We need a student Mars rover for next season's contest: a wheeled vehicle with an arm that drives over a mock Martian yard, picks things up and digs a little. We build just one a year, and the students have to be able to repair it in a tent between runs. It may weigh 50 kg at most, ready to run. I'd like to keep parts and materials under 9,000 euros, so please don't plan on tooling or exotic drives.

The yard is dry sand, dust and loose rock, with slopes up to 15 degrees. It should do 0.5 m/s, run two hours on a charge, turn on the spot and pass a 1,050 mm gate. Any wheel may meet a 150 mm rock, and a 200 mm rock should pass under the body. The arm has to lift 5 kg off the ground ahead of the wheels, hold things up to 60 mm thick, and carry that load at full stretch. The driver sits in another tent and sees only what the cameras send.

The rules want one big red stop button on top that cuts every drive. When somebody hits it, the arm mustn't fall or let go, and the rover mustn't run away down a slope. Batteries have to come out quickly between runs. How you lay it out, what you make it from and who makes the parts is up to you.

**Design reasoning**

**What the yard asks**

At the 50 kg allowed, and with 5 kg in its hand, the rover weighs 55 kg, or 540 N. On a 15° slope it needs 540 × sin 15° = 140 N of push. The hard case is a wheel pressed against a rock face, which must lift its own share of the weight by torque. At the arm the hard case is 5 kg at full stretch, and after that a stop in that pose.

**Six wheels that share the load**

Four wheels would be cheaper, but each would carry 135 N on average. At a wheel radius of 80 mm that takes 10.8 N m up a face, more than the 10 N m peak of the gear motor I can afford. Six wheels carry 90 N on average. The front ones take more with the arm out, an estimated 125 N, which needs exactly 10 N m.

Each side has an unsprung rocker with a bogie behind it, so all six wheels stay loaded on uneven ground. A 150 mm rock under a middle wheel tilts the bogie 16° and the rocker 8° the other way. That makes 24° between them, and the stops allow 30°.

The body must take the mean angle of the two rockers. A gear differential would put a shaft across the bay where the electronics lie. A bar on the deck with a link to each rocker leaves the bay free.

**Turning without scrubbing**

Skid steering would save four servos. But on the spot the four end wheels would drag sideways with about 54 N each at 0.6 m, or 130 N m. Shared by six wheels about 0.33 m from the centre, that is 65 N or 5.2 N m each, above both the 5 N m rating and the 54 N of grip. So the corners steer. Turning about the middle axle needs 66°, and they have 90°.

Each corner drum is centred under its steering axis. Its scrub is then about 0.6 × 125 N × 29 mm = 2.2 N m, against 3 N m rated and 10 N m at stall. A bent 6 mm sheet fork reaches over the drum to the motor on the inboard side.

**Wheels and their drives**

At 60 rpm a 160 mm drum gives 0.50 m/s. The packs' nominal voltage is 22.2 V, on which a motor for 60 rpm at 24 V would leave only 0.46 m/s. So the wheel motors are wound for 65 rpm at 24 V and make 65 × 22.2 / 24 = 60 rpm. If the wheel sat on the gearbox shaft, a middle drum would load it 86 mm out from the gearbox face. Instead, a milled carrier holds two 6001 bearings. If a middle wheel takes 125 N, its outer bearing sees 125 × 59 / 27 = 273 N, and the gearbox passes torque only, through a sliding keyed shaft.

The drums are turned from cast nylon tube. A corner drum weighs about 0.7 kg; six of the same section in aluminium would add some 6 kg. Moulded tyres would need a tool, which one rover can't pay for.

The middle motors sit further out than the corner ones, because they swing past the body. Their caps end 198 mm from the centre plane and the body's skin lies at 194 mm.

**Legs**

The legs are 6061-T6 tubes, 25 and 22 mm across with 2.5 mm walls. At the hub's mouth the front tube sees 125 N × 380 mm = 47 N m, or 52 MPa on its 906 mm³ section modulus. The rocker tube carries two wheels' 180 N at 234 mm, 42 N m or 63 MPa on its 673 mm³. Against a yield of 240 MPa that leaves room for knocks of nearly four times the load. Welding would soften the tube just there, so the tubes are bonded into milled sockets with epoxy and backed by cross bolts. The sockets have holes to fill and to check the glue.

The rockers turn on 20 mm steel shafts in pairs of 6004 bearings, and steel pins in curved slots end their travel.

**An arm with both big motors at the shoulder**

With a motor at the elbow, the shoulder would carry everything. That is 36 N m for the load at 730 mm, 16 for forearm and hand (3 kg allowed), 2 for the upper arm and 6 for the elbow motor. The sum is 60 N m, and the motor is rated 50.

A parallelogram splits it. One motor turns the upper arm and the other sets the forearm's slope through a crank and a link:

- The shoulder motor sees 8 kg at 320 mm plus the upper arm, 27 N m.
- The crank motor sees 5 kg at 420 mm and 3 kg at 240 mm, 28 N m.

Both have spring brakes. The arm plates are 4 mm sheet, laser-cut into trusses and held apart by turned braces. That is far less machine time than a milled arm.

The base turns through a worm gear motor and an 81:18 spur pair, with 14 N m rated and 21 peak. Swinging the stretched, loaded arm across a 15° slope takes about 17 N m, so that may be done only briefly.

**Wrist and gripper**

Wrist pitch holds 5 kg at 180 mm, 8.8 N m, plus an estimated 1.4 N m for the hand's own weight, against 12 rated. The gripper's 12 N m is shared by two geared claws and gives 6 / 0.075 = 80 N on each. Friction of 0.31 then holds 49 N, and the claws have rubber pads. Both drives are worms, so they stay put without current. The roll servo is rated 1 N m. With the hand level, the gripper motor's own offset can take 0.58 kg × 9.81 × about 50 mm = 0.28 N m of that, so a 5 kg load may hang only 15 mm off the roll axis.

**How each family is made**

At one rover a year nothing gets a tool. The body frame is 20 mm square tube, sawn, drilled and TIG welded in a jig, with panels and floor laser-cut from 1 mm sheet, as panels of 1.5 mm would weigh 1.0 kg more. The stop button's box stands partly over the frame, so a slap on it doesn't rest on the thin lid alone. M6 bolts through the tubes get sleeves, so that the walls don't collapse. Rocker hubs, knuckles and heads are milled from plate or block, so their sockets and bores lie open to a drill. Shafts and spindles are turned in 42CrMo4, except the arm's crank shaft, which is 7075-T6 aluminium. Covers, caps, claws and the scoop are printed in PETG and easily replaced.

**Power, stop and cables**

Two 22.2 V, 12 Ah packs hold 533 Wh. The rover takes an estimated 180 W, its wheel brakes 4 × 5 = 20 W and the tail camera 1 W. With a fifth held back, that is 533 × 0.8 / 201 = 2.1 hours; packs of 10 Ah would last only 1.8. Six servos at stall draw 4 × 6.3 + 2 × 2 = 29 A from a 30 A converter. Six dual drivers serve eleven brushed motors.

The stop button drops a contactor, lets the brakes of the arm and the corner wheels fall in and shorts the motors by relay. Shorted motors alone would let the rover creep down a 15° slope at an estimated 2 cm/s. Holding it there takes 140 N × 80 mm = 11.2 N m, and the four spring brakes hold 5 N m each at the wheel, 20 N m in all. They make the corner motors 20 mm longer; the middle ones have no room for them beside the body. The encoders' supply stays on, so the positions aren't lost.

Most leg looms leave each side through a rubber-shut slot, and those of the corner wheels are tied to the leg tubes. The front servos' looms leave by the open nose. The arm's cables hang in loops at its joints. Cameras sit on a tilting mount at the mast's top, on both deck edges, on the tail and at the wrist.

**Putting it together and keeping it running**

1. Weld the frame, bolt on the bearing plates and slide in the equipment tray.
2. Lower the arm into its bearings and secure it from below.
3. Push in the finished legs while the deck is off, since their end screws are reached from inside.
4. Fit the deck, mast and differential, then plug in and tie the looms.

The packs come out under a lid with four screws. A wheel comes off with one screw, and its motor has its own plug.

**Check against the brief**

The model that follows doesn't yet have the pockets, the roll motor, the fan's filter and the nose cover asked for in this list. All four hold up its release.

- Mass, 50 kg: missed. The parts add up to an estimated 49.9 kg and the cables to some 1.5 kg, which makes 51.4 kg. The roll motor asked for below adds up to 0.5 kg, and the filter and nose cover a little more. To save the 2 kg, the solid rocker hubs and steering heads, about 3.5 kg together, must be pocketed; how deep the pockets go, and what else must lose weight if they don't yield enough, has to be worked out.
- Cost: not costed, so the 9,000 euros aren't shown to suffice; all parts and the spare legs have to be priced before release. Brushed gear motors, laser-cut plates, printed covers and no tooling serve it.
- Speed: not shown for the yard. It is 0.50 m/s at the packs' nominal voltage, with nothing left for slip in sand or packs running low; if a run there falls short, the motors must be wound faster still. The present winding, for 65 rpm, draws about 8% more current than one for 60 rpm at the same torque, so the drivers' limit for a wheel is 4.3 A instead of 4 A.
- Two hours: to be tested. The packs allow 2 × 12 × 22.2 × 0.8 / 2 = 213 W, against an estimated 201 W; the true draw is to be measured.
- Gate, 1,050 mm: met, 944 mm over the middle wheels.
- Turning on the spot: met, 66° needed of 90°.
- 15° slope: to be tested. The climb alone takes 1.9 N m a wheel against 5 rated, but grip and sinking in dry sand are unknown.
- 150 mm rock: missed by about 3% at the present mass, as a front wheel needs 10 × 56.4 / 55 = 10.3 N m and its motor peaks at 10. The travel is there. Once the mass is down to 50 kg the torque just suffices, but it has no reserve, so the climb is then to be tested.
- 200 mm under the body: met on level ground, 230 mm at the tail. The wheel motors beside the drums clear only 57 mm, and those of the corner wheels leave 232 mm between them. Whether a wider rock has to pass is to be asked of the buyer.
- 5 kg at full stretch: met at shoulder, elbow and wrist pitch, if the load is gripped at its centre. Two points stay open: on a cross slope the base motor must be shown to bear 17 N m for a half turn of 14 s, or be geared lower, and an off-centre load needs the new roll motor.
- Lifting from the ground ahead of the wheels: met, about 60 mm ahead with the forearm upright and further when it leans out.
- 60 mm objects: met for the opening, 75 mm at the narrower pads. Whether the pads hold 5 kg in dust is to be tested.
- Stop: missed at the roll joint. Brakes and worms should hold the arm and the grip, though the arm brakes' holding torque, at least 28 N m at the shaft, has still to be specified. But the roll servo goes slack, so an off-centre load can turn the hand. It must give way to a small worm gear motor that holds at least 3 N m without current, as much as the servo does at stall. Its fit in the yoke has to be worked out. The wheel brakes hold 20 N m where a 15° slope asks 11.2 N m; whether the braked drums grip in dry sand is to be tested.
- Dust: to be tested. The joints have no seals beyond those of their bearings, and the body is open at the nose, round the arm base, and at the fan's grille in the tail. A filter there and a cover for the nose have to be worked out before release.
- Quick battery change: met, four screws, two straps and the packs' plugs.
- Repair in the tent: met for wheels and most printed parts. A leg tube is glued in and can't be changed there, so a bent one needs a spare leg. One for each side, without its motors, has to be made along with the rover and counted in its cost. The deck has to come off to fit it, so whether that can be done between two runs is to be tried.
- Digging: to be tested. The printed scoop on the palm is meant for loose soil only.
- Driving by camera: to be tested. The cameras look ahead, to both sides, at the gripper and back. Without the one on the tail, the driver could reverse into someone unseen.

The end switches guard single axes only, so the controller must keep the wrist off the nose when several move together. That function isn't in the model yet.

design.py (build123d, millimetres) builds the pieces and their assembly, and ends with product, the parts list, where each made piece names the folder of its shop programs. Its other words: bodies: what moves as one, the first standing still; joins: how the copies of a body hold; joints: a tree, each at 0 in the pose drawn; stops: copies that meet at the end of a range; loops: pins that close a linkage; couples: gears, screws, belts and cables; rolls: how it runs on the floor; cables: drawn only; order: each copy with the way it comes from, and how far; show: about six seconds of the product at work; along: threaded on before the wire is fixed; yearly: how many are made in a year; spec: the ratings, loads, sizes and flows of such a product; drives: what moves each axis; tools: tool points with their payload. Part 1 of 6:

FILE: design.py
"""Merih-2: a six-wheel rocker-bogie rover with a parallelogram arm. The arm end (-x) is the front."""

import math
from collections import namedtuple
from contextlib import contextmanager

from build123d import *


X, Y, Z = Vector(1, 0, 0), Vector(0, 1, 0), Vector(0, 0, 1)
LEFT, RIGHT = 1, -1


def polar(radius, angle):
    return radius * math.cos(math.radians(angle)), radius * math.sin(math.radians(angle))


def bolt_circle(radius, count, start=0):
    return [polar(radius, start + 360 * k / count) for k in range(count)]


def corners(x, y):
    return [(a * x, b * y) for a in (-1, 1) for b in (-1, 1)]


def pairs(xs, y):
    return [(x, b * y) for x in xs for b in (-1, 1)]


# ---------------------------------------------------------------- standard sizes
PITCH = {3: 0.5, 4: 0.7, 5: 0.8, 6: 1, 8: 1.25, 10: 1.5, 12: 1.75}
CLEAR = {3: 3.4, 4: 4.5, 5: 5.5, 6: 6.6, 8: 9}
SINK = {3: 6.8, 4: 9, 5: 11.2, 6: 13.5}  # ISO 10642 heads
SHEET_PILOT, PANEL_CLEAR, PLASTIC_PILOT, SMALL_CLEAR = 3.3, 5, 2.3, 3.2  # for 4.2 and 2.9 tapping screws
BEARINGS = {6001: (12, 28, 8), 6804: (20, 32, 7), 6805: (25, 37, 7), 6004: (20, 42, 12)}  # ISO 15, sealed
BUSHES = {10: (12, 18), 18: (20, 26), 28: (30, 35)}  # bore: outside, flange
BUSH_LENGTH, BUSH_FLANGE = 5, 1  # longer stock bushes are trimmed flush with their plates
Key = namedtuple("Key", "width length seat top")
WHEEL_KEY, ARM_KEY = Key(4, 16, 3.5, 7.8), Key(5, 22, 4, 9.3)  # DIN 6885 on shafts of 12 and 14
MOTOR_KEY, CLAW_KEY = Key(3, 14, 3.2, 6.4), Key(3, 20, 3.2, 6.4)  # DIN 6885 on shafts of 10
WASHERS = {3: (3.2, 7, 0.5), 6: (6.4, 12, 1.6), 10: (10.5, 20, 2)}  # ISO 7089
THIN_NUTS = {8: (13, 4), 12: (18, 6)}  # ISO 4035: across flats, height
STOP_PIN, ROCKER_PIN, BOGIE_PIN, ROCKER_SLOT, BOGIE_SLOT = 8, 20, 40, 9.2, 8.4  # ISO 8734 pins, their lengths and their slots
EDGE = 0.5  # lead-in chamfer
EDGE_BREAK = 0.3  # on both faces of the panels and truss plates; cut, but not drawn
TIGHT, BEARING_FIT = 0.02, 0.014  # interference of dowels and bushes, and of ball bearings (N7, m5)
SLIDE, SHAFT_FLAT = 0.03, 1  # a sliding fit's clearance, and the depth of the flat on a motor's shaft
END_SWITCH, END_SWITCH_SCREWS, MAGNET = (8, 24, 4), [(0, -8), (0, 8)], (5, 3)  # a Hall switch, and the magnets that end an arm joint's range
SWITCH_REACH, MAGNET_HOLE = 6, MAGNET[0] + 0.1  # it trips this far before a magnet's centre

# ---------------------------------------------------------------- skeleton
PIVOT_HEIGHT, BODY_PITCH = 336, 4  # the body stands nose up on its differential links
FRONT_X, MIDDLE_X, REAR_X = -460, 190, 745
CORNER_OUT = 294  # steering axes and bogies, from the centre plane
WHEEL_RADIUS = 80
ROCKER_REACH, ROCKER_SLOPE = 363, 19.5  # to the bogie pivot
ROCKER_TRAVEL, BOGIE_TRAVEL, STEERING_TRAVEL = 20, 30, 90
BASE_TRAVEL, SHOULDER_TRAVEL, ELBOW_TRAVEL, GRIP_TRAVEL = 90, (-60, 80), (-31, 99), (-11, 20)
YAW_X, SHOULDER_AHEAD, SHOULDER_HEIGHT = -225, 76, 160
UPPER_ARM, FOREARM, CRANK = 320, 240, 95
UPPER_ARM_ANGLE, FOREARM_ANGLE, ROLL_ANGLE = 156, BODY_PITCH - 90, -20
PITCH_TRAVEL, BAR_TRAVEL = 90, 23
BASE_SWITCH, SHOULDER_SWITCH, ELBOW_SWITCH, WRIST_SWITCH = 45, 25.5, 14, 19  # radii of the end switches and their magnets

# ---------------------------------------------------------------- wheels (z runs outboard from the motor's face)
MOTOR_D, MOTOR_GEAR, MOTOR_CAN, MOTOR_ENCODER = 36, 46, 57, 12
GEARBOX_D, GEARBOX_PILOT, MOTOR_SHAFT, MOTOR_SHAFT_END = 42, 28, 10, 19
MOTOR_SCREWS = bolt_circle(17.5, 4, 45)
MOTOR_BACK = -MOTOR_GEAR - MOTOR_CAN
CORNER_MOTOR_OUT, MIDDLE_MOTOR_OUT = 256, 318  # a middle motor ends outboard of the body's side, which it passes at full travel
CAP_D, CAP_LENGTH, CAP_END, MOTOR_TIE = 46, 30, -120, -70
MOTOR_LEAD, MOTOR_LEAD_Z, MOTOR_PLUG = 9, -109, (16, 12, 26)  # the motor's own lead, and the plug on it
MOTOR_BRAKE = 20  # a corner motor is longer by its spring brake; a middle one has no room for it
MIDDLE_PLUG_AT, CORNER_PLUG_AT = (0, 108, -49), (0, 64, -42)
TAB_WIDTH, TAB_BOTTOM, TAB_TOP, TAB_END, TAB_FRONT = 32, 22, 44, -24, 16
TAB_SCREWS = [(x, y) for x in (-9, 9) for y in (28, 38)]
SPACER = 19  # between the bearings of wheels and spindles
BEARING_SPAN = SPACER + 2 * BEARINGS[6001][2]
AXLE_SHOULDER, KEY_MIDDLE = 23, 74
CARRIER_RADIUS, CARRIER_LENGTH = 22, AXLE_SHOULDER + BEARING_SPAN
HUB_START, HUB_END = 64, 86
DRUM_BORE, DRUM_WEB_BORE, DRUM_WEB, DRUM_GROOVE, DRUM_EDGE = 134, 104, 8, 1.2, 3
DRUM_RELIEF, DRUM_LIP, DRUM_RAMP = 142, 8, 4  # the inboard half is thinner behind its lip
CORNER_DRUM, CORNER_SEAT = (-20, 96), 52
RIM_PILOT, RIM_STEP, SPOKE_STOCK = 126, 3, 1  # the drum is centred on the spokes' ends, which are cut after welding
MIDDLE_DRUM, MIDDLE_SEAT = (18, 154), 111
SPOKE_D, SPOKE_TIP, SPOKE_TAIL, SPOKE_BEND, SPOKE_ROOT, SPOKE_RISE, SPOKE_SEAT = 8, 60, 14, 20, 24, 20, 7
SPOKE_ANGLES = range(30, 390, 60)
RIM_SCREWS = bolt_circle(SPOKE_TIP, 6, 30)
DISC_D, DISC_THICK, DISC_PILOT, DISC_WINDOW = 133, 5, 20, 22
DISC_WINDOWS, DISC_SCREWS = bolt_circle(37, 6), bolt_circle(17.5, 3, 30)

# ---------------------------------------------------------------- steering (heights above the floor; x toward the leg)
FORK_UNDER, FORK_THICK, FORK_BEND, FORK_WIDTH = 163, 6, 9, 50
FORK_REACH = CORNER_OUT - CORNER_MOTOR_OUT - TAB_END
FORK_FOOT = WHEEL_RADIUS + TAB_BOTTOM
SPINDLE_FLANGE, SPINDLE_SHOULDER, SPINDLE_SCREWS = 6, 7, bolt_circle(13, 4, 45)
COLLAR_LENGTH, SPINDLE_THREAD, SPINDLE_PITCH, SPINDLE_WAY = 3, 9, 1, 26  # an M12 x 1 nut clamps the bearings; the hole that it passes
STUB_D, STUB_LENGTH, STUB_PIN = 10, 17, 10
SPRING_PIN_D = 4  # nominal diameter: that of the drilled hole
SPRING_PIN_L = 18  # length
SPRING_PIN_WALL = 0.8  # wall thickness
SPRING_PIN_CHAMFER = 0.75  # length of the tapered ends
SPRING_PIN_SLOT = 0.48  # slot width, fitted
COUPLING_D, COUPLING_GAP, COUPLING_LENGTH, COUPLING_SET_SCREW = 18, 2, 40, 32
HEAD_BOTTOM, HEAD_TOP, HEAD_HALF = FORK_UNDER + FORK_THICK + SPINDLE_SHOULDER, 222, 22
STACK_SCREWS = [(-17, -13), (-17, 13), (19.5, 0)]
COVER_ENDS, COVER_WIDTH, COVER_BOTTOM, COVER_TOP = (-46, 28), 54, 178, 233
CRADLE_ENDS, CRADLE_WIDTH, CRADLE_FLOOR, CRADLE_TOP, CRADLE_WINDOW = (-49, 27), 48, 8, 267, 254
Servo = namedtuple("Servo", "near far width height shaft reach sockets")
BIG_SERVO, SMALL_SERVO = Servo(20, 45, 40, 41, 8, 18, (7, 28)), Servo(14, 36, 35, 30, 6, 14, (7, 19))
SERVO_EAR, SERVO_CORNER = 3, 7.4
SERVO_FOOT_SCREWS = [(SMALL_SERVO.far, y, -SMALL_SERVO.height / 2) for y in (-6, 6)]

# ---------------------------------------------------------------- legs (x, height, distance outboard)
Leg = namedtuple("Leg", "start angle splay length d grip")
LEG_WALL, LEG_PLAY, LEG_END_PLAY, LEG_BOLT_HOLE, CORNER_RADIUS = 2.5, 0.25, 1, 5.3, 9  # drawn tube, bonded into its sockets with epoxy; a cross bolt backs each bond
GLUE_HOLE, GLUE_HOLES = 4, (0.2, 0.8)  # the epoxy goes in at one and shows at the other; their places as parts of the socket's depth
PIVOT = Vector(0, PIVOT_HEIGHT, 227)
BOGIE = Vector(*polar(ROCKER_REACH, -ROCKER_SLOPE)) + (0, PIVOT_HEIGHT, CORNER_OUT)
FRONT_LEG = Leg(Vector(*polar(55, 201.5)) + (0, PIVOT_HEIGHT + 7, 230), 201.5, 10, 360, 25, 32)
ROCKER_LEG = Leg(Vector(*polar(85, -ROCKER_SLOPE)) + (0, PIVOT_HEIGHT, 234), -ROCKER_SLOPE, 5, 245, 22, 30)
MIDDLE_LEG = Leg(BOGIE + Vector(*polar(23, 208)) + (0, -10, 0), 208, 0, 125, 22, 26)
REAR_LEG = Leg(Vector(BOGIE.X + 44, HEAD_TOP - 15, CORNER_OUT), 0, 0, 324, 22, 30)
FRONT_TIES, REAR_TIES = (125,), (70, 245)  # cable ties, along the tubes
ARM_HALF = {25: 16, 22: 15}  # half the height of the arm that takes a tube
HUB_RADIUS, HUB_WIDTH, HUB_BORE, NECK_WIDTH, NECK_TOP = 32, 50, 25, 30, 74
ROCKER_STOP, BOGIE_STOP = 44, 25  # radii of the stop pins
BOGIE_WIDTH, BOGIE_RADIUS, BOGIE_BELLY, BOGIE_SLOT_DEPTH = 30, 21, (17, -8), 6
EYE_OUT = CORNER_OUT - BOGIE_WIDTH / 2 - SPINDLE_SHOULDER - BEARING_SPAN / 2
KNUCKLE_LUG, KNUCKLE_TOP = 15, 146
SHAFT_FLANGE_D, SHAFT_FLANGE, SHAFT_SCREWS = 56, 6, bolt_circle(20, 4, 45)
CARTRIDGE_D, CARTRIDGE_LENGTH, CARTRIDGE_FLANGE_D, CARTRIDGE_FLANGE = 50, 44, 76, 6
CARTRIDGE_SCREWS = bolt_circle(31.5, 4, 45)
CARTRIDGE_SPACER, END_WASHER = CARTRIDGE_LENGTH - 2 * BEARINGS[6004][2], 3

# ---------------------------------------------------------------- differential (heights above the rocker pivot)
UPRIGHT_PLATE, UPRIGHT_BLOCK, UPRIGHT_BOLTS = (62, 50, 6), 40, corners(24, 18)
UPRIGHT_SCREWS = [(0, -13), (0, 13)]
HOLDER_D, HOLDER_LENGTH, ROD_D, ROD_SEAT = 38, 64, 12, 36
DIFF_X, DIFF_POSTS = 188, 26
PEDESTAL_D, PEDESTAL_FLANGE_D, PEDESTAL_FLANGE, PEDESTAL_BOLT_Y = 44, 100, 6, 35
BAR_D, BAR_WALL, BAR_LENGTH, BAR_HUB_D, BAR_HUB_LENGTH, BAR_HUB_FLAT = 30, 2, 430, 64, 56, 22
BAR_NECK, BAR_BALL, BAR_HUB_HOLES = 40, 239, [polar(25, a) for a in (10, 90, 170)]
BAR_SET_SCREWS = (-14, 14)  # their tips stand in holes of the bar
BALL_D, EYE_D, EYE_WIDTH, EYE_SHANK, EYE_THREAD = 22.2, 32, 12, 54, 12  # ISO 12240-4 rod ends
BALL_RISE, BALL_NECK, LINK_START = 14, 11, 30  # their inserts let them tilt 27 degrees; the rockers' stops ask 25.6

# ---------------------------------------------------------------- body (origin on the rocker axis)
TUBE, TUBE_WALL, SKIN = 20, 2, 1
FLOOR = 1
CRUSH_D, CRUSH_LENGTH = 12, TUBE - TUBE_WALL  # a sleeve for each bolt through a tube
NOSE, TAIL, BELLY, TOP, SIDE_Y = -264, 523, -69, 210, 193
RAIL_Y, LOW_Z, HIGH_Z, TAIL_X = SIDE_Y - TUBE / 2, BELLY + TUBE / 2, TOP - TUBE / 2, TAIL - TUBE / 2
DECK = TOP + SKIN
BAR_Z = DECK + BEARING_SPAN + SPINDLE_SHOULDER + BAR_HUB_FLAT
PIVOT_POST, BAY = 49, 49 + TUBE / 2
NOSE_KNEE, NOSE_TOP, NOSE_SLOPE = -8, 135, 43
SLOPE_LENGTH = (NOSE_TOP - NOSE_KNEE) / math.sin(math.radians(NOSE_SLOPE))
NOSE_CREST = NOSE + polar(SLOPE_LENGTH, NOSE_SLOPE)[0]
WALL_PLATE, WALL_TOP, WALL_BOLT_Z = 6, 35, (22, -34)
SLOT_X = (DIFF_X - DIFF_POSTS + TUBE / 2, DIFF_X + DIFF_POSTS - TUBE / 2)  # the looms leave here
LOOM_HOLES = {"rear wheel": (-2, 9), "front wheel": (18, 9), "middle wheel": (50, 7), "rear servo": (84, 10)}  # height, diameter
LOOM_GROMMET = 3
DECK_SEAM, STRIP_TOP, GROMMET = 240, 3, 16
ARM_CROSS_X, TRAY_CROSS_X = (NOSE + TUBE / 2, -128), (-PIVOT_POST, 322, 445)
PILLAR_Y, TRAY_SCREW_Y, FRONT_SCREW_Y, TAIL_SCREW_Y = 82, 143, 140, 95
NOSE_CLIP, CREST_SCREW = 70, -84
NOSE_POST_TIE, SLOPE_TIE, RAIL_TIE, POST_TIE, TIE_BAND, TIE_WIDTH = -37, 100, 34, 70, 1.2, 3.6  # cable ties through the panels and round the frame
PANEL_TIES = {"Nose tie": (TUBE + SKIN, TUBE + SKIN, 0), "Rail tie": (TUBE + SKIN, TUBE + 2 * SKIN, 0), "Post tie": (TUBE, TUBE + 2 * SKIN, 28)}  # length, depth, tail
LOW_RAIL_SCREWS = {"nose": (-200, -90), "middle": (100,)}
HIGH_RAIL_SCREWS = {"red": (-34,), "middle": (142,), "rear": (322,)}
POST_SCREWS = {"red": 48, "middle": 12, "slot": -20, "rear": 48, "tail": (20, 125), "strip": -25}
DECK_SCREW_X, LID_SCREW_X, FLOOR_SCREW_X = (-15, 120), (280, 420), (-170, 0, 130, 300, 470)
RIVET_NUT = (6, 10, 5)  # diameter, length, thread; the lid comes off for every change of packs
SIDE_CAMERA_X, SIDE_CAMERA_SCREWS, SIDE_CAMERA_OUT = 378, (-13, 13), 32
SIDE_BRACKET = (44, 50, 30, 3)  # length, reach, drop, wall
SWITCH_PLATE = (412, 520, 53, 208)
SWITCH_SCREWS = [(428, HIGH_Z), (492, HIGH_Z), (TAIL_X, 66)]
ISOLATORS, LEFT_ISOLATOR, ISOLATOR_HOLE = [(470, 165), (470, 105)], (112, 64), 16.5
FAN_AT, FAN_SCREWS, FAN_BORE = (30, -28), corners(16, 16), 37.4
FAN_SLOT, FAN_SLOTS = 7.6, [(-13.8, 23), (-4.6, 36), (4.6, 36), (13.8, 23)]  # height, length; a finger stays out
CHARGE_AT, CHARGE_SIZE, CHARGE_SCREWS = (-140, -24), (36, 16), [(-25, 0), (25, 0)]
STOP_AT, STOP_BOX, STOP_ROOF, STOP_SCREWS = (476, 146), (68, 22), 4, corners(22, 22)
BEACON_AT, BEACON_BASE, BEACON_SCREWS = (479, -152), (72, 4), [(0, -14), (0, 14)]
ANTENNA_AT, ANTENNA_LENGTH, ANTENNA_TIP = (494, -55), 244, 16
PUCK_AT, PUCK = (322, 112), (48, 14)  # the satellite antenna
MAST_AT, MAST_D, MAST_WALL, MAST_LENGTH, MAST_FOOT, MAST_PIN = (-PIVOT_POST, 160), 25, 2, 272, 4, 14
MAST_HEAD, MAST_SOCKET = (38, 40), 28
CAMERA, CAMERA_SCREWS = (36, 36, 34), [(-10, 0), (10, 0)]
TILT_SHELF, TILT_AHEAD, TILT_ARM = 25, 14, (3, 17)

# ---------------------------------------------------------------- equipment tray
TRAY, TRAY_THICK = (-61, 495, 150), 3
TRAY_TOP = BELLY + TUBE + TRAY_THICK
BATTERY, BATTERY_X, BATTERY_Y = (65, 165, 70), 407, 45  # under the lid, with room for fingers between the packs
BATTERY_LINER, LINER_SQUEEZE, BATTERY_PLAY = 2, 0.2, 0.5  # foam at the packs' ends, and play at their sides
BATTERY_WALL, BATTERY_RIM, BATTERY_SCREWS = 3, 20, [(x, 0) for x in (-72, -24, 24, 72)]
BATTERY_WELL = BATTERY[1] / 2 + BATTERY_LINER - LINER_SQUEEZE
STRAP_WIDTH, STRAP_THICK, STRAP_SLOT = 25, 1.5, (28, 3.5)
CARD, CARD_HOLES = (72, 96), corners(31, 43)  # all circuit boards
DRIVERS_AT = [(186, 100), (108, 100), (108, 0), (108, -100), (186, -100), (186, 0)]  # in the order of their bus
CONTROLLER_AT, SERVO_BOARD_AT = (264, 100), (264, 0)
BOARDS = [*(("Driver board", spot) for spot in DRIVERS_AT), ("Controller board", CONTROLLER_AT), ("Servo board", SERVO_BOARD_AT)]
DRIVER_PLUGS = {"supply": (0, 0), "A": (-18, 40), "B": (18, 40), "A ends": (-31, -30), "B ends": (31, -30), "bus in": (-10, -42), "bus out": (10, -42)}
CONTROLLER_PLUGS = {"supply": (-17, -42), "contactor": (0, -42), "stop": (17, -42), "left brake": (-17, 42), "right brake": (0, 42), "beacon": (17, 42),
                    "bus": (-30, -8), "servos": (-30, 10), "computer": (30, 0), "fan": (30, -28), "pointer": (30, 28)}
SERVO_PLUGS = {"supply": (0, -36), "bus": (0, 42), "left front": (-28, -18), "right front": (-28, 2), "roll": (-28, 22), "left rear": (28, -18), "right rear": (28, 2), "mast": (28, 22)}
STANDOFF, BOARD = 8, 1.6
Unit = namedtuple("Unit", "length width height spots")
UNITS = {"Pack fuse": Unit(50, 24, 26, [(458, 99), (458, 125)]), "Fuse block": Unit(84, 50, 32, [(365, 112), (365, -112)]), "Contactor": Unit(44, 42, 48, [(458, -112)]),
         "Servo converter": Unit(60, 88, 32, [(266, -102)]), "Computer converter": Unit(60, 42, 22, [(10, 40)]), "Navigation receiver": Unit(50, 34, 14, [(10, -2)]),
         "Computer": Unit(100, 110, 36, [(2, -80)]), "Radio": Unit(100, 70, 26, [(2, 100)])}
TRAY_LEDGE = 11  # round the window under each large unit
UNIT_EAR, UNIT_FOOT = 6, 3

# ---------------------------------------------------------------- arm base
ARM_PLATE, ARM_PLATE_TOP, ARM_PLATE_ENDS, ARM_PLATE_HALF = 6, -2, (NOSE, -104), 94
PILLAR_D, PILLAR_WALL, PILLAR_LENGTH = 16, 4, ARM_PLATE_TOP - ARM_PLATE - BELLY - TUBE
YAW_MODULE, YAW_TEETH, PINION_TEETH, YAW_FACE = 1.5, 81, 18, 12
PINION_X = YAW_MODULE * (YAW_TEETH + PINION_TEETH) / 2
GEAR_Z = ARM_PLATE_TOP + 1 + SHAFT_FLANGE
PINION_HUB, PINION_SET_SCREW = 11, -7
GEAR_WINDOW, GEAR_WINDOWS = 24, bolt_circle(42, 6, 30)
TURNTABLE_D, TURNTABLE = 150, 8
TURNTABLE_Z = GEAR_Z + YAW_FACE
GUARD_HEIGHT, GUARD_WALL, GUARD_RADII = 18, 3, (68, 25)
GUARD_SCREWS = [polar(74, 85), polar(74, -85), (PINION_X + 31, 0)]
Worm = namedtuple("Worm", "length width end corner can can_length shaft")
BASE_WORM, WRIST_WORM = Worm(58, 40, 18, 3, 31.5, 52, 8), Worm(68, 44, 20, 6, 36, 57, 10)
WORM_FACE, WORM_ENCODER, WORM_SCREWS = 16.5, 10, pairs((-35, 13), 15)
TOWER_IN, TOWER_THICK, TOWER_RADIUS, TOWER_FOOT, TOWER_SCREW_X = 52, 8, 33, 40, (-18, 0, 18)
FOOT_BAR, FOOT_LENGTH, FOOT_SCREW_X = 12, 72, (-30, 30)  # a tower comes off its foot sideways, with its motor
TOWER_DROP = SHOULDER_HEIGHT - TURNTABLE_Z - TURNTABLE
TOWER_BRACE, TOWER_CLIP = (100, -95), (62, -92)
RING_D, RING = 62, 8
RING_SPIGOT = 43
ARM_SHAFT, ARM_PILOT, ARM_MOTOR_SCREWS = 14, 40, bolt_circle(26, 4, 45)
ARM_MOTOR = (62, 66, 42, 58, 22)  # gearhead diameter and length, motor diameter and length, brake with encoder
ARM_PLUG, ARM_MOTOR_TIES = 18, (104, 166)  # an angled plug, whose lead is tied along the motor so that it clears the frame

# ---------------------------------------------------------------- arm (inner faces of the plates, from the centre plane)
PLATE, LINK_IN, FOREARM_IN, UPPER_IN = 4, 21, 26, 36
UPPER_WIDTH, UPPER_NOSE, UPPER_NODE, UPPER_BAY, UPPER_CHORD = 60, 23, 32, 61, 10
UPPER_BRACES = [(UPPER_NODE + k * UPPER_BAY, UPPER_CHORD / 2 - UPPER_WIDTH / 2 + 1) for k in (1, 4)]
LINK_WIDTH, LINK_NODE, LINK_BAY, LINK_CHORD = 38, 22, 23, 7
FOREARM_WIDTH, FOREARM_BAYS, FOREARM_CHORD = 40, ((40, 78), (136, 186)), 8
CRANK_BOSS, CRANK_DISC, CRANK_PILOT, CRANK_SCREWS = 29, (75, 44), 32, bolt_circle(22, 4, 45)
CHEEK, CHEEK_END, CHEEK_WIDTH, CHEEK_SCREWS = 4.6, 76, 42, pairs([38], 13)
SHOULDER_FLANGE_D, SHOULDER_FLANGE, SHOULDER_SCREWS = 56, 6, bolt_circle(22, 6, 30)
ARM_SET_SCREW = {LEFT: 49.5, RIGHT: 45}
UPPER_TIES, FOREARM_TIE = (75, 235), 148  # cable ties, along the right plates
SLEEVE_HEAD, SLEEVE_PILOT, SLEEVE_PLAY = 3, 8, 0.2

# ---------------------------------------------------------------- wrist and gripper (origin on the pitch axis)
WRIST_HUB, WRIST_HUB_SCREWS = (18, 31, 35), bolt_circle(11.5, 4, 45)
YOKE_THICK, YOKE_BEND, YOKE_RADIUS, YOKE_HALF, YOKE_FLOOR, YOKE_CAP = 3, 3, 23, 37, -59, 3.4
FRAME_IN, FRAME_THICK, FRAME_HALF, FRAME_TOP, FRAME_LEGS, FRAME_WINDOW = 42, 8, 55, 32, -60, (38, 24)
FRAME_SCREWS = [(46, 25), (46, 13)]
POINTER_D, POINTER_AT, POINTER_FLANGE = 16, (-36, 61), 3.5
ROLL_HOUSING, ROLL_SCREWS, ROLL_RECESS, ROLL_LIP, ROLL_SET_SCREW = (54, 16), [polar(22, a) for a in (66, 180, 294)], 3.2, 2, -3.5
ROLL_TOP = YOKE_FLOOR - YOKE_THICK
ROLL_BEARINGS = [ROLL_LIP - ROLL_HOUSING[1] + k * BEARINGS[6804][2] for k in (0, 1)]
PALM_TOP, PALM_SCREWS = ROLL_TOP - ROLL_HOUSING[1] - 1, bolt_circle(7, 3, 60)
PALM_THICK, PALM_BEND, PALM_ENDS, PALM_NEAR, PALM_WALL, PALM_FOOT = 4, 4, (-47, 47), -26, 25, -129
PALM_NOTCH = (-31, -100)  # room for the motor's can
CLAW_MODULE, CLAW_TEETH, CLAW_FACE, CLAW_HUB, CLAW_SPIGOT = 1.25, 25, 10, 5.2, (15, 16)
CLAW_X, CLAW_Z, CLAW_THICK, CLAW_LENGTH, CLAW_SCREWS = CLAW_MODULE * CLAW_TEETH / 2, -108, 14, 96, bolt_circle(10.5, 4, 45)
CLAW_NOTCH, CLAW_NOTCH_DEPTH = (-86, -64), 5  # round things lie in it, between the two pads
CLAW_PAD, CLAW_PAD_SQUEEZE, CLAW_PAD_LENGTH, CLAW_PLAY = 2, 0.3, 9, 0.2
CLAW_GEAR_Y = PALM_WALL - WASHERS[10][2] - CLAW_PLAY - CLAW_HUB - CLAW_FACE
PALM_CHEEK_Y = CLAW_GEAR_Y - CLAW_SPIGOT[1] - CLAW_PLAY - WASHERS[10][2]
PALM_BRACES = [(x, -94) for x in (-41, 41)]
SCOOP_ENDS, SCOOP_REACH, SCOOP_DROP, SCOOP_ROOT, SCOOP_SCREWS = (-42, 10), 54, 44, 6, [(x, -19.5) for x in (-34, -16, 2)]
WRIST_BRACKET, WRIST_BRACKET_SCREWS = (-26, -58, 36), [(-31, -10), (-31, 10)]
SAMPLE_D, SAMPLE_THICK, SAMPLE_Z, SAMPLE_DROP, TOOL_Z = 128, 38, -226, 50, -180


# ================================================================ modelling helpers
BELOW = (Align.CENTER, Align.CENTER, Align.MAX)
ABOVE = (Align.CENTER, Align.CENTER, Align.MIN)
Bore = namedtuple("Bore", "at way d depth kind through")
hole_table = []  # every hole that a piece gets; its drill chart is written from this


def at(point, z=Z, x=None):
    return Location(Plane(Vector(point), x_dir=x, z_dir=z))


def on(points, z):
    return [(x, y, z) for x, y in points]


def block(xs, ys, zs, mode=Mode.ADD):
    with Locations(tuple(sum(ends) / 2 for ends in (xs, ys, zs))):
        Box(*(abs(ends[1] - ends[0]) for ends in (xs, ys, zs)), mode=mode)


def disc(d, z0, z1, mode=Mode.ADD):
    with Locations((0, 0, (z0 + z1) / 2)):
        Cylinder(d / 2, abs(z1 - z0), mode=mode)


def sunk(points, way, d, depth, lead=0):
    with Locations(*[at(Vector(p) - way * lead, -way) for p in points]):
        Cylinder(d / 2, depth + lead, align=BELOW, mode=Mode.SUBTRACT)


def drill(points, d, depth, way=-Z, kind="plain", through=True, lead=0):
    """Holes that start at the points. kind: plain, reamed or bored. lead: where the face is slanted or round."""
    sunk(points, way, d, depth, lead)
    hole_table.extend(Bore(Vector(p) - way * lead, way, d, depth + lead, kind, through) for p in points)


def tap(points, size, depth, way=-Z, through=True, lead=0):
    sunk(points, way, size, depth, lead)
    if not through:
        sunk(points, way, size - PITCH[size], depth + 3 * PITCH[size])
    hole_table.extend(Bore(Vector(p), way, size, depth, "tapped", through) for p in points)


def set_screw_hole(d, bore, z, size, way=X):
    """Tapped through one wall of a hub; way points from the axis to its mouth."""
    tap([way * d / 2 + Z * z], size, d / 2 - bore / 4, -way)


def countersink(points, size, depth, way=-Z):
    sunk(points, way, CLEAR[size], depth)
    with Locations(*[at(p, -way) for p in points]):
        Cone(CLEAR[size] / 2, SINK[size] / 2, (SINK[size] - CLEAR[size]) / 2, align=BELOW, mode=Mode.SUBTRACT)
    hole_table.extend(Bore(Vector(p), way, size, depth, "countersunk", True) for p in points)


def seat(point, d, depth, way=-Z):
    """A bored bearing seat with its lead-in."""
    drill([point], d - BEARING_FIT, depth, way, "bored", through=False)
    with Locations(at(point, -way)):
        Cone((d - BEARING_FIT) / 2, d / 2 + EDGE, EDGE, align=BELOW, mode=Mode.SUBTRACT)


def rounded(points):
    """A face from corners (x, y) or (x, y, radius)."""
    spots, edges, ends = [Vector(*p[:2]) for p in points], [], []
    for k, (p, spot) in enumerate(zip(points, spots)):
        back, ahead = (spots[k - 1] - spot).normalized(), (spots[(k + 1) % len(spots)] - spot).normalized()
        radius, half = p[2] if len(p) > 2 else 0, math.radians(back.get_angle(ahead)) / 2
        ends.append([spot + way * (radius / math.tan(half)) for way in (back, ahead)])
        if radius:
            edges.append(Edge.make_three_point_arc(ends[-1][0], spot + (back + ahead).normalized() * (radius / math.sin(half) - radius), ends[-1][1]))
    edges += [Edge.make_line(a[1], b[0]) for a, b in zip(ends, ends[1:] + ends[:1]) if (a[1] - b[0]).length > 1e-6]
    return upward(Face(Wire(edges)))


def belt(circles):
    """A face that a belt round circles (x, y, radius) encloses, anticlockwise; a negative radius is a hollow."""
    runs = []
    for (x, y, r), (u, v, s) in zip(circles, circles[1:] + circles[:1]):
        normal = math.degrees(math.atan2(v - y, u - x) - math.acos((r - s) / math.hypot(u - x, v - y)))
        runs.append((Vector(x, y) + polar(r, normal), Vector(u, v) + polar(s, normal), normal))
    edges = [Edge.make_line(a, b) for a, b, _ in runs]
    for (x, y, r), before, after in zip(circles, runs[-1:] + runs, runs):
        if r:
            sweep = (after[2] - before[2]) % 360 - 360 * (r < 0)
            edges.append(Edge.make_three_point_arc(before[1], Vector(x, y) + polar(r, before[2] + sweep / 2), after[0]))
    return upward(Face(Wire(edges)))


def upward(face):
    return face if face.normal_at().Z > 0 else -face


def rectangle(x0, x1, y0, y1, radius=0):
    return rounded([(x0, y0, radius), (x1, y0, radius), (x1, y1, radius), (x0, y1, radius)])


def blend_hollows(sketch, radius):
    """Rounds the inside corners of an outline for the cutter."""
    face = sketch.faces()[0]
    inside = lambda v: sum(face.is_inside(Vector(v) + p) for p in bolt_circle(0.3, 36, 3)) > 18.5
    fillet([v for v in sketch.vertices() if inside(v)], radius)


def stepped(*steps):
    """A turned outline from steps (diameter, from, to), with a lead-in on each end of the piece."""
    points = [(d, z) for d, z0, z1 in steps for z in (z0, z1)]
    (d0, z0), (d1, z1) = points[0], points[-1]
    return [(d0 - 2 * EDGE, z0), (d0, z0 + EDGE), *points[1:-1], (d1, z1 - EDGE), (d1 - 2 * EDGE, z1)]


def bored(*steps):
    """A bore from steps (diameter, from, to), with a lead-in at each mouth."""
    points = stepped(*steps)
    return [(points[0][0] + 4 * EDGE, points[0][1]), *points[1:-1], (points[-1][0] + 4 * EDGE, points[-1][1])]


def half_section(outside, inside=None):
    """The sketch to revolve, from outlines of (diameter, z)."""
    points = outside + (inside or [(0, outside[0][1]), (0, outside[-1][1])])[::-1]
    return Plane.XZ * rounded([(d / 2, z) for d, z in points])


def gear_outline(module, teeth, backlash):
    """Involute teeth, 20 degrees; one stands on +x."""
    pitch = module * teeth / 2
    base, root, tip = pitch * math.cos(math.radians(20)), pitch - 1.25 * module, pitch + module
    involute = lambda r: math.degrees(math.tan(a := math.acos(min(base / r, 1))) - a)
    half = lambda r: 90 / teeth - math.degrees(backlash / 2 / pitch) + involute(pitch) - involute(r)
    low, edges = max(base, root), []
    radii = [low + (tip - low) * k / 4 for k in range(5)]
    for middle in (360 * k / teeth for k in range(teeth)):
        flank = lambda side: [polar(r, middle + side * half(r)) for r in radii]
        edges += [Edge.make_spline(flank(side)) for side in (-1, 1)]
        edges += [Edge.make_line(polar(root, middle + side * half(low)), flank(side)[0]) for side in (-1, 1) if low > root]
        edges.append(Edge.make_three_point_arc(flank(-1)[-1], polar(tip, middle), flank(1)[-1]))
        edges.append(Edge.make_three_point_arc(*(polar(root, middle + a) for a in (half(low), 180 / teeth, 360 / teeth - half(low)))))
    return upward(Face(Wire(edges)))


def keyway(key, z0, z1):
    block((0, key.top), (-key.width / 2, key.width / 2), (z0, z1), Mode.SUBTRACT)


def flatted_outline(d, angle=0):
    """The hole for a shaft with a flat, which faces that angle."""
    flat = d / 2 - SHAFT_FLAT + SLIDE / 2
    ends = [polar(d / 2, angle + way * math.degrees(math.acos(2 * flat / d))) for way in (1, -1)]
    return upward(Face(Wire([Edge.make_three_point_arc(ends[0], polar(-d / 2, angle), ends[1]), Edge.make_line(ends[1], ends[0])])))


def magnet_spots(radius, ends):
    """ends: the angles at which the switch stands at the ends of the range, the lower one first."""
    return [polar(radius, angle + way * math.degrees(SWITCH_REACH / radius)) for angle, way in zip(ends, (-1, 1))]


def mirrored(piece):
    flip = lambda v: Vector(v.X, v.Y, -v.Z)
    hole_table[:] = [hole._replace(at=flip(hole.at), way=flip(hole.way)) for hole in hole_table]
    with BuildPart() as other:
        add(mirror(piece, Plane.XY, mode=Mode.PRIVATE))
    return other.part


def turned(outside, inside=None):
    with BuildPart() as piece:
        revolve(half_section(outside, inside), Axis.Z)
    return piece.part


# ================================================================ wheels
def drum_section(ends, seat_z, step=0):
    (z0, z1), d, web = ends, 2 * WHEEL_RADIUS, seat_z - DRUM_WEB
    grooves = [z0 + (z1 - z0) * k / 4 for k in (1, 2, 3)]
    tread = [p for z in grooves for p in ((d, z - 7), (d - 2 * DRUM_GROOVE, z - 2), (d - 2 * DRUM_GROOVE, z + 2), (d, z + 7))]
    outside = [(d - 2 * DRUM_EDGE, z0), (d - 2, z0 + 2), (d, z0 + 5), *tread, (d, z1 - 5), (d - 2, z1 - 2), (d - 2 * DRUM_EDGE, z1)]
    relief = [(DRUM_BORE, z0, z0 + DRUM_LIP), (DRUM_RELIEF, z0 + DRUM_LIP + DRUM_RAMP, web - DRUM_LIP - DRUM_RAMP), (DRUM_BORE, web - DRUM_LIP, web)]
    pilot = [(RIM_PILOT + 0.1, seat_z, seat_z + step)] if step else []
    return outside, bored(*relief, (DRUM_WEB_BORE, web, seat_z), *pilot, (DRUM_BORE, seat_z + step, z1))


CORNER_DRUM_SECTION, MIDDLE_DRUM_SECTION = drum_section(CORNER_DRUM, CORNER_SEAT, RIM_STEP), drum_section(MIDDLE_DRUM, MIDDLE_SEAT)


def make_corner_drum():
    with BuildPart() as drum:
        revolve(half_section(*CORNER_DRUM_SECTION), Axis.Z)
        drill(on(RIM_SCREWS, CORNER_SEAT), CLEAR[4], DRUM_WEB)
    return drum.part


def make_middle_drum():
    with BuildPart() as drum:
        revolve(half_section(*MIDDLE_DRUM_SECTION), Axis.Z)
        drill(on(RIM_SCREWS, MIDDLE_SEAT), CLEAR[4], DRUM_WEB)
        for x, y in bolt_circle(WHEEL_RADIUS, 6):  # sand runs out here
            drill([(x, y, MIDDLE_DRUM[1] - 18)], 5, WHEEL_RADIUS - DRUM_BORE / 2 + 1, Vector(-x, -y).normalized())
    return drum.part


SPOKE_WAY = Vector(math.cos(math.radians(SPOKE_RISE)), 0, math.sin(math.radians(SPOKE_RISE)))
SPOKE_CENTRE = Vector(SPOKE_TIP - SPOKE_BEND, 0, CORNER_SEAT + SPOKE_TAIL)
SPOKE_KNEE = SPOKE_CENTRE + SPOKE_WAY.cross(Y) * SPOKE_BEND
SPOKE_START = SPOKE_KNEE - SPOKE_WAY * SPOKE_ROOT
SPOKE_MOUTH = SPOKE_START + SPOKE_WAY * SPOKE_SEAT
SPOKE_THREAD, SPOKE_STEP = 10, RIM_STEP + 0.5


def make_spoke():
    heel = SPOKE_CENTRE + X * SPOKE_BEND
    with BuildPart() as spoke:
        with BuildLine() as path:
            Line(SPOKE_START, SPOKE_KNEE)
            TangentArc(SPOKE_KNEE, heel, tangent=SPOKE_WAY)
            Line(heel, heel - Z * SPOKE_TAIL)
        with BuildSketch(Plane(SPOKE_START, z_dir=SPOKE_WAY)):
            Circle(SPOKE_D / 2)
        sweep(path=path.line)
        with BuildSketch(Plane.XY.offset(CORNER_SEAT)):
            Circle(DRUM_BORE / 2)
            Circle(RIM_PILOT / 2, mode=Mode.SUBTRACT)
        extrude(amount=SPOKE_STEP, mode=Mode.SUBTRACT)
        tap([heel - Z * SPOKE_TAIL], 4, SPOKE_THREAD, Z, through=False)
    return spoke.part


def hub_cone(z):
    return 2 * (SPOKE_MOUTH.X - (z - SPOKE_MOUTH.Z) * math.tan(math.radians(SPOKE_RISE))), z


SPOKE_HUB_SECTION = [(24, HUB_START), (hub_cone(72)[0], 70), hub_cone(72), hub_cone(HUB_END)], bored((12, HUB_START, HUB_END))


def make_spoke_hub():
    with BuildPart() as hub:
        revolve(half_section(*SPOKE_HUB_SECTION), Axis.Z)
        keyway(WHEEL_KEY, HUB_START, HUB_END)
        for angle in SPOKE_ANGLES:
            drill([SPOKE_MOUTH.rotate(Axis.Z, angle)], SPOKE_D + 0.1, SPOKE_SEAT, -SPOKE_WAY.rotate(Axis.Z, angle), through=False, lead=1)
    return hub.part


MIDDLE_HUB_FLANGE = 6
MIDDLE_HUB_SECTION = (stepped((26, HUB_START, MIDDLE_SEAT - MIDDLE_HUB_FLANGE), (46, MIDDLE_SEAT - MIDDLE_HUB_FLANGE, MIDDLE_SEAT), (DISC_PILOT, MIDDLE_SEAT, MIDDLE_SEAT + 3)),
                      bored((12, HUB_START, HUB_END), (16.5, HUB_END, MIDDLE_SEAT + 3)))


def make_middle_hub():
    with BuildPart() as hub:
        revolve(half_section(*MIDDLE_HUB_SECTION), Axis.Z)
        keyway(WHEEL_KEY, HUB_START, HUB_END)
        drill(on(DISC_SCREWS, MIDDLE_SEAT), CLEAR[4], MIDDLE_HUB_FLANGE)
    return hub.part


def make_wheel_disc():
    with BuildPart() as web:
        with BuildSketch():
            Circle(DISC_D / 2)
            with Locations(*DISC_WINDOWS):
                Circle(DISC_WINDOW / 2, mode=Mode.SUBTRACT)
            Circle(DISC_PILOT / 2 + 0.15, mode=Mode.SUBTRACT)
        extrude(amount=DISC_THICK)
        tap(on(RIM_SCREWS + DISC_SCREWS, DISC_THICK), 4, DISC_THICK)
    return web.part


AXLE_ENDS, AXLE_SOCKET = (3, HUB_END - 0.5), 20
AXLE_SECTION = (stepped((AXLE_SOCKET, AXLE_ENDS[0], AXLE_SHOULDER - 0.5), (15.5, AXLE_SHOULDER - 0.5, AXLE_SHOULDER), (12, AXLE_SHOULDER, AXLE_ENDS[1])),)
MOTOR_KEY_MIDDLE = MOTOR_SHAFT_END - 1 - MOTOR_KEY.length / 2


def make_axle():
    """Its bearings alone place it: the motor's shaft slides in the socket, and its key in the slot."""
    with BuildPart() as axle:
        revolve(half_section(*AXLE_SECTION), Axis.Z)
        drill([(0, 0, AXLE_ENDS[0])], MOTOR_SHAFT, MOTOR_SHAFT_END + 1 - AXLE_ENDS[0], Z, "reamed", through=False)
        tap([(0, 0, AXLE_ENDS[1])], 5, 13, through=False)
        with BuildSketch(Plane((WHEEL_KEY.seat, 0, KEY_MIDDLE), x_dir=Z, z_dir=X)):
            SlotOverall(WHEEL_KEY.length, WHEEL_KEY.width)
        extrude(amount=WHEEL_KEY.width, mode=Mode.SUBTRACT)
        with BuildSketch(Plane.YZ):
            SlotOverall(2 * MOTOR_SHAFT_END, MOTOR_KEY.width, rotation=90)
        extrude(amount=AXLE_SOCKET, mode=Mode.SUBTRACT)
    return axle.part


def spacer_section(length):
    return stepped((15.5, 0, length)), [(12.2, 0), (12.2, length)]


BEARING_SPACER_SECTION, HUB_SPACER_SECTION, SPINDLE_COLLAR_SECTION = (spacer_section(length) for length in (SPACER, HUB_START - CARRIER_LENGTH, COLLAR_LENGTH))


def make_bearing_spacer():
    return turned(*BEARING_SPACER_SECTION)


def make_hub_spacer():
    return turned(*HUB_SPACER_SECTION)


def carrier_outline():
    with BuildSketch(mode=Mode.PRIVATE) as outline:
        Circle(CARRIER_RADIUS)
        add(rounded([(-TAB_WIDTH / 2, 0), (TAB_WIDTH / 2, 0), (TAB_WIDTH / 2, TAB_TOP, 3), (-TAB_WIDTH / 2, TAB_TOP, 3)]))
        blend_hollows(outline, CORNER_RADIUS)
    return outline.face()


def make_motor_carrier():
    _, outside, width = BEARINGS[6001]
    with BuildPart() as carrier:
        disc(2 * CARRIER_RADIUS, 0, CARRIER_LENGTH)
        extrude(carrier_outline(), TAB_FRONT)
        extrude(rounded([(-TAB_WIDTH / 2, TAB_BOTTOM), (TAB_WIDTH / 2, TAB_BOTTOM), (TAB_WIDTH / 2, TAB_TOP, 3), (-TAB_WIDTH / 2, TAB_TOP, 3)]), TAB_END)
        drill([(0, 0, CARRIER_LENGTH)], 24, CARRIER_LENGTH)
        seat((0, 0, CARRIER_LENGTH), outside, width)
        drill([(0, 0, 0)], outside - BEARING_FIT, AXLE_SHOULDER + width, Z, "bored", through=False)
        drill([(0, 0, 0)], GEARBOX_PILOT + SLIDE, 3, Z, "bored", through=False)  # takes the gearbox's pilot
        for z, way in ((CARRIER_LENGTH, -Z), (0, Z)):
            drill(on(MOTOR_SCREWS, z), CLEAR[4], CARRIER_LENGTH / 2, way)
        tap(on(TAB_SCREWS, TAB_END), 4, 12, Z, through=False)
    return carrier.part


def make_motor_cap():
    with BuildPart() as cap:
        disc(CAP_D, 0, CAP_LENGTH)
        chamfer(cap.edges().group_by(Axis.Z)[0], 3)
        disc(MOTOR_D + 0.1, 2, CAP_LENGTH, Mode.SUBTRACT)  # set on and sealed with silicone
        chamfer(cap.edges().group_by(Axis.Z)[-1].sort_by(SortBy.RADIUS)[0], 1)
        with BuildSketch(Plane.XZ):  # the motor's lead stands in this notch
            with Locations((0, CAP_LENGTH)):
                SlotCenterToCenter(2 * (CAP_END + CAP_LENGTH - MOTOR_LEAD_Z), MOTOR_LEAD + 1.4, rotation=90)
        extrude(amount=-CAP_D, mode=Mode.SUBTRACT)
    return cap.part


# ================================================================ steering
def servo_ears(servo):
    return pairs((SERVO_CORNER / 2 - servo.near, servo.far - SERVO_CORNER / 2), (servo.width - SERVO_CORNER) / 2)


def angle_section(reach, thick, radius, start, foot):
    """A sheet that runs from start to a bend at reach, and down to foot; its underside lies on 0."""
    return rounded([(start, 0), (reach, 0, radius), (reach, foot), (reach + thick, foot), (reach + thick, thick, radius + thick), (start, thick)])


def make_fork():
    half = FORK_WIDTH / 2
    with BuildPart() as fork:
        extrude(Plane.XZ * angle_section(FORK_REACH, FORK_THICK, FORK_BEND, 0, FORK_FOOT - FORK_UNDER), half, both=True)
        disc(FORK_WIDTH, 0, FORK_THICK)
        drill([(0, 0, FORK_THICK)], 12, FORK_THICK, kind="reamed")
        tap(on(SPINDLE_SCREWS, FORK_THICK), 4, FORK_THICK)
        drill([(FORK_REACH + FORK_THICK, y, WHEEL_RADIUS + z - FORK_UNDER) for y, z in TAB_SCREWS], CLEAR[4], FORK_THICK, -X)
    return fork.part


SPINDLE_NUT = SPINDLE_SHOULDER + BEARING_SPAN + COLLAR_LENGTH
SPINDLE_END = SPINDLE_NUT - 1 + SPINDLE_THREAD
SPINDLE_STEPS = (12, -3, 0), (38, 0, SPINDLE_FLANGE), (16, SPINDLE_FLANGE, SPINDLE_SHOULDER), (12, SPINDLE_SHOULDER, SPINDLE_END)
PIVOT_SPINDLE_SECTION, SPINDLE_SECTION = (stepped(*SPINDLE_STEPS),), (stepped(*SPINDLE_STEPS, (STUB_D - SLIDE, SPINDLE_END, SPINDLE_END + STUB_LENGTH)),)


def make_pivot_spindle():  # for the bogies and the differential
    with BuildPart() as spindle:
        revolve(half_section(*PIVOT_SPINDLE_SECTION), Axis.Z)
        countersink(on(SPINDLE_SCREWS, SPINDLE_FLANGE), 4, SPINDLE_FLANGE)
    return spindle.part


def make_spindle():  # for the corners
    with BuildPart() as spindle:
        revolve(half_section(*SPINDLE_SECTION), Axis.Z)
        countersink(on(SPINDLE_SCREWS, SPINDLE_FLANGE), 4, SPINDLE_FLANGE)
        drill([(0, STUB_D / 2, SPINDLE_END + STUB_PIN)], SPRING_PIN_D, STUB_D, -Y)
    return spindle.part


def make_spindle_collar():
    return turned(*SPINDLE_COLLAR_SECTION)


def broach_pilot(d, z, way):
    """The hole from which a flatted bore is broached, with the lead-in at its mouth z; way points into it."""
    return [(d + 2 * EDGE, z), (d - 2 * SHAFT_FLAT, z + way * (SHAFT_FLAT + EDGE))]


COUPLING_SECTION = (stepped((COUPLING_D, 0, COUPLING_LENGTH)),
                    [(STUB_D + 2 * EDGE, 0), (STUB_D, EDGE), (STUB_D, STUB_LENGTH), (BIG_SERVO.shaft - 2 * SHAFT_FLAT, STUB_LENGTH), *broach_pilot(BIG_SERVO.shaft, COUPLING_LENGTH, -1)[::-1]])


def make_coupling():
    """The flat of its bore carries the torque; the set screw only takes up the play."""
    with BuildPart() as coupling:
        revolve(half_section(*COUPLING_SECTION), Axis.Z)
        extrude(flatted_outline(BIG_SERVO.shaft, 90), COUPLING_LENGTH, mode=Mode.SUBTRACT)
        drill([(0, COUPLING_D / 2, STUB_PIN - COUPLING_GAP)], SPRING_PIN_D, COUPLING_D, -Y)
        set_screw_hole(COUPLING_D, BIG_SERVO.shaft, COUPLING_SET_SCREW, 5, Y)
    return coupling.part


def make_steering_cover():
    with BuildPart() as cover:
        extrude(Plane.XY.offset(COVER_BOTTOM) * rectangle(*COVER_ENDS, -COVER_WIDTH / 2, COVER_WIDTH / 2, 3), COVER_TOP - COVER_BOTTOM)
        block((-HEAD_HALF - 0.4, COVER_ENDS[1]), (-HEAD_HALF - 0.4, HEAD_HALF + 0.4), (COVER_BOTTOM, HEAD_TOP), Mode.SUBTRACT)
        block((COVER_ENDS[0], -HEAD_HALF - 3), (-14, 14), (COVER_BOTTOM + 8, COVER_TOP - 9), Mode.SUBTRACT)  # pocket in the outer end
        disc(SPINDLE_WAY, HEAD_TOP, COVER_TOP, Mode.SUBTRACT)
        drill(on(STACK_SCREWS, COVER_TOP), CLEAR[4], COVER_TOP - HEAD_TOP)
    return cover.part

def make_servo_cradle():
    ears, half = [(-x, y) for x, y in servo_ears(BIG_SERVO)], CRADLE_WIDTH / 2
    with BuildPart() as cradle:
        extrude(Plane.XY.offset(COVER_TOP) * rectangle(*CRADLE_ENDS, -half, half, 3), CRADLE_TOP - COVER_TOP)
        with BuildSketch(Plane.XY.offset(COVER_TOP + CRADLE_FLOOR)):
            add(rectangle(CRADLE_ENDS[0] + 3, CRADLE_ENDS[1] - 3, 3 - half, half - 3))
            with Locations(*[(x + math.copysign(2, x), y + math.copysign(2, y)) for x, y in ears]):
                RectangleRounded(12, 12, 2, mode=Mode.SUBTRACT)
        extrude(amount=CRADLE_TOP, mode=Mode.SUBTRACT)
        with Locations((0, 0, CRADLE_WINDOW), (-22, 0, CRADLE_WINDOW)):
            Box(12, CRADLE_WIDTH, 14, mode=Mode.SUBTRACT)
        block(CRADLE_ENDS, (-6, 6), (CRADLE_WINDOW - 7, CRADLE_WINDOW + 7), Mode.SUBTRACT)
        disc(SPINDLE_WAY, COVER_TOP, CRADLE_TOP, Mode.SUBTRACT)
        drill(on(STACK_SCREWS, COVER_TOP + CRADLE_FLOOR), CLEAR[4], CRADLE_FLOOR)
        drill(on(ears, CRADLE_TOP), PLASTIC_PILOT, 12, through=False)
    return cradle.part


# ================================================================ legs
def leg_way(leg):
    flat, out = polar(1, leg.splay)
    return Vector(*polar(flat, leg.angle), out)


def leg_point(leg, along):
    return leg.start + leg_way(leg) * along


def leg_across(leg):
    """The line of a leg's cross bolts, pointing up."""
    across = Vector(*polar(1, leg.angle + 90))
    return across if across.Y > 0 else -across


def leg_bolts(leg):
    return leg.grip / 2, leg.length - leg.grip / 2


def leg_mouth(leg, end):
    return leg_point(leg, leg.length - leg.grip if end else leg.grip)


def arm_corners(leg, end, origin, length):
    """The arm round a socket, seen from the side: top and bottom at its mouth, bottom and top at its root."""
    mouth, half = leg_mouth(leg, end) - origin, leg_across(leg) * ARM_HALF[leg.d]
    root = mouth + Vector(*polar(length if end else -length, leg.angle))
    return [(p.X, p.Y) for p in (mouth + half, mouth - half, root - half, root + half)]


def socket(leg, end, origin, *faces):
    """faces: the heights of those in which the epoxy's holes lie."""
    inward = leg_way(leg) * (1 if end else -1)
    drill([leg_mouth(leg, end) - origin], leg.d + LEG_PLAY, leg.grip + LEG_END_PLAY, inward, through=False, lead=4 if end else 3)
    drill([leg_point(leg, leg_bolts(leg)[end]) + leg_across(leg) * ARM_HALF[leg.d] - origin], LEG_BOLT_HOLE, 2 * ARM_HALF[leg.d], -leg_across(leg))
    for spot in (leg_mouth(leg, end) + inward * (part * leg.grip) - origin for part in GLUE_HOLES):
        for z in faces:
            drill([(spot.X, spot.Y, z)], GLUE_HOLE, round(abs(z - spot.Z) - leg.d / 4), Z * -math.copysign(1, z))


def round_tube(d, wall, length, holes=(), hole=0):
    with BuildPart() as tube:
        with BuildSketch():
            Circle(d / 2)
            Circle(d / 2 - wall, mode=Mode.SUBTRACT)
        extrude(amount=length)
        if holes:
            drill([(d / 2, 0, z) for z in holes], hole, d, -X)
    return tube.part


def leg_tube(leg):
    return round_tube(leg.d, LEG_WALL, leg.length, leg_bolts(leg), LEG_BOLT_HOLE)


def make_front_tube():
    return leg_tube(FRONT_LEG)


def make_rocker_tube():
    return leg_tube(ROCKER_LEG)


def make_middle_tube():
    return leg_tube(MIDDLE_LEG)


def make_rear_tube():
    return leg_tube(REAR_LEG)


NECK_WAY = Vector(*polar(1, 90 - BODY_PITCH))
HUB_SCREWS = bolt_circle(20, 4)


def make_left_rocker_hub():
    half = HUB_WIDTH / 2
    with BuildPart() as hub:
        with BuildSketch() as outline:
            Circle(HUB_RADIUS)
            Rectangle(NECK_WIDTH, NECK_TOP, rotation=-BODY_PITCH, align=(Align.CENTER, Align.MIN))
            add([rounded(arm_corners(leg, 0, PIVOT, length)) for leg, length in ((FRONT_LEG, 80), (ROCKER_LEG, 105))])
            blend_hollows(outline, CORNER_RADIUS)
        extrude(amount=half, both=True)
        drill([(0, 0, half)], HUB_BORE, HUB_WIDTH, kind="reamed")
        tap(on(HUB_SCREWS, half), 5, 12, through=False)
        drill([(*polar(ROCKER_STOP, -ROCKER_SLOPE), -half)], STOP_PIN - TIGHT, 12, Z, "reamed", through=False)
        tap([NECK_WAY * NECK_TOP + Z * y for _, y in UPRIGHT_SCREWS], 5, 12, -NECK_WAY, through=False)
        socket(FRONT_LEG, 0, PIVOT, half)
        socket(ROCKER_LEG, 0, PIVOT, half)
    return hub.part


def make_right_rocker_hub():
    return mirrored(make_left_rocker_hub())


def spindle_bore(bottom, length, way):
    """Seats for a spindle's two 6001 bearings, with the shoulder between them."""
    _, outside, width = BEARINGS[6001]
    drill([bottom + way * length], 24, length, -way)
    seat(bottom, outside, width, way)
    seat(bottom + way * length, outside, length - BEARING_SPAN + width, -way)


EYE_AT = Vector(BOGIE.X, BOGIE.Y, EYE_OUT)


def make_left_rocker_eye():
    half, tail = BEARING_SPAN / 2, polar(BOGIE_STOP, -ROCKER_SLOPE)
    with BuildPart() as eye:
        with BuildSketch() as outline:
            add(belt([(0, 0, BOGIE_RADIUS), (*tail, STOP_PIN + 2)]))
            add(rounded(arm_corners(ROCKER_LEG, 1, EYE_AT, 60)))
            blend_hollows(outline, CORNER_RADIUS)
        extrude(amount=half, both=True)
        spindle_bore(Z * -half, BEARING_SPAN, Z)
        drill([(*tail, half)], STOP_PIN - TIGHT, BEARING_SPAN, kind="reamed")
        socket(ROCKER_LEG, 1, EYE_AT, half)
    return eye.part


def make_right_rocker_eye():
    return mirrored(make_left_rocker_eye())


def stop_slot(radius, width, middle, travel, mode):
    """The curved slot in which a stop pin ends its travel."""
    half = travel - math.degrees((width - STOP_PIN) / 2 / radius)
    SlotArc(Edge.make_three_point_arc(*(polar(radius, middle + a) for a in (-half, 0, half))), width, mode=mode)


def make_left_bogie_block():
    half = BOGIE_WIDTH / 2
    with BuildPart() as bogie:
        with BuildSketch() as outline:
            add(belt([(0, 0, BOGIE_RADIUS), (*BOGIE_BELLY, BOGIE_RADIUS)]))
            add([rounded(arm_corners(leg, 0, BOGIE, 56)) for leg in (MIDDLE_LEG, REAR_LEG)])
            blend_hollows(outline, CORNER_RADIUS)
        extrude(amount=half, both=True)
        with BuildSketch(Plane.XY.offset(-half)):
            stop_slot(BOGIE_STOP, BOGIE_SLOT, -ROCKER_SLOPE, BOGIE_TRAVEL, Mode.ADD)
        extrude(amount=BOGIE_SLOT_DEPTH, mode=Mode.SUBTRACT)
        drill([(0, 0, -half)], 12, BOGIE_WIDTH, Z, "reamed")
        tap(on(SPINDLE_SCREWS, -half), 4, 9, Z, through=False)
        socket(MIDDLE_LEG, 0, BOGIE, half)
        socket(REAR_LEG, 0, BOGIE, half)
    return bogie.part


def make_right_bogie_block():
    return mirrored(make_left_bogie_block())


KNUCKLE_AT = Vector(MIDDLE_X, WHEEL_RADIUS, CORNER_OUT)
KNUCKLE_FACE = MIDDLE_MOTOR_OUT + TAB_END - CORNER_OUT
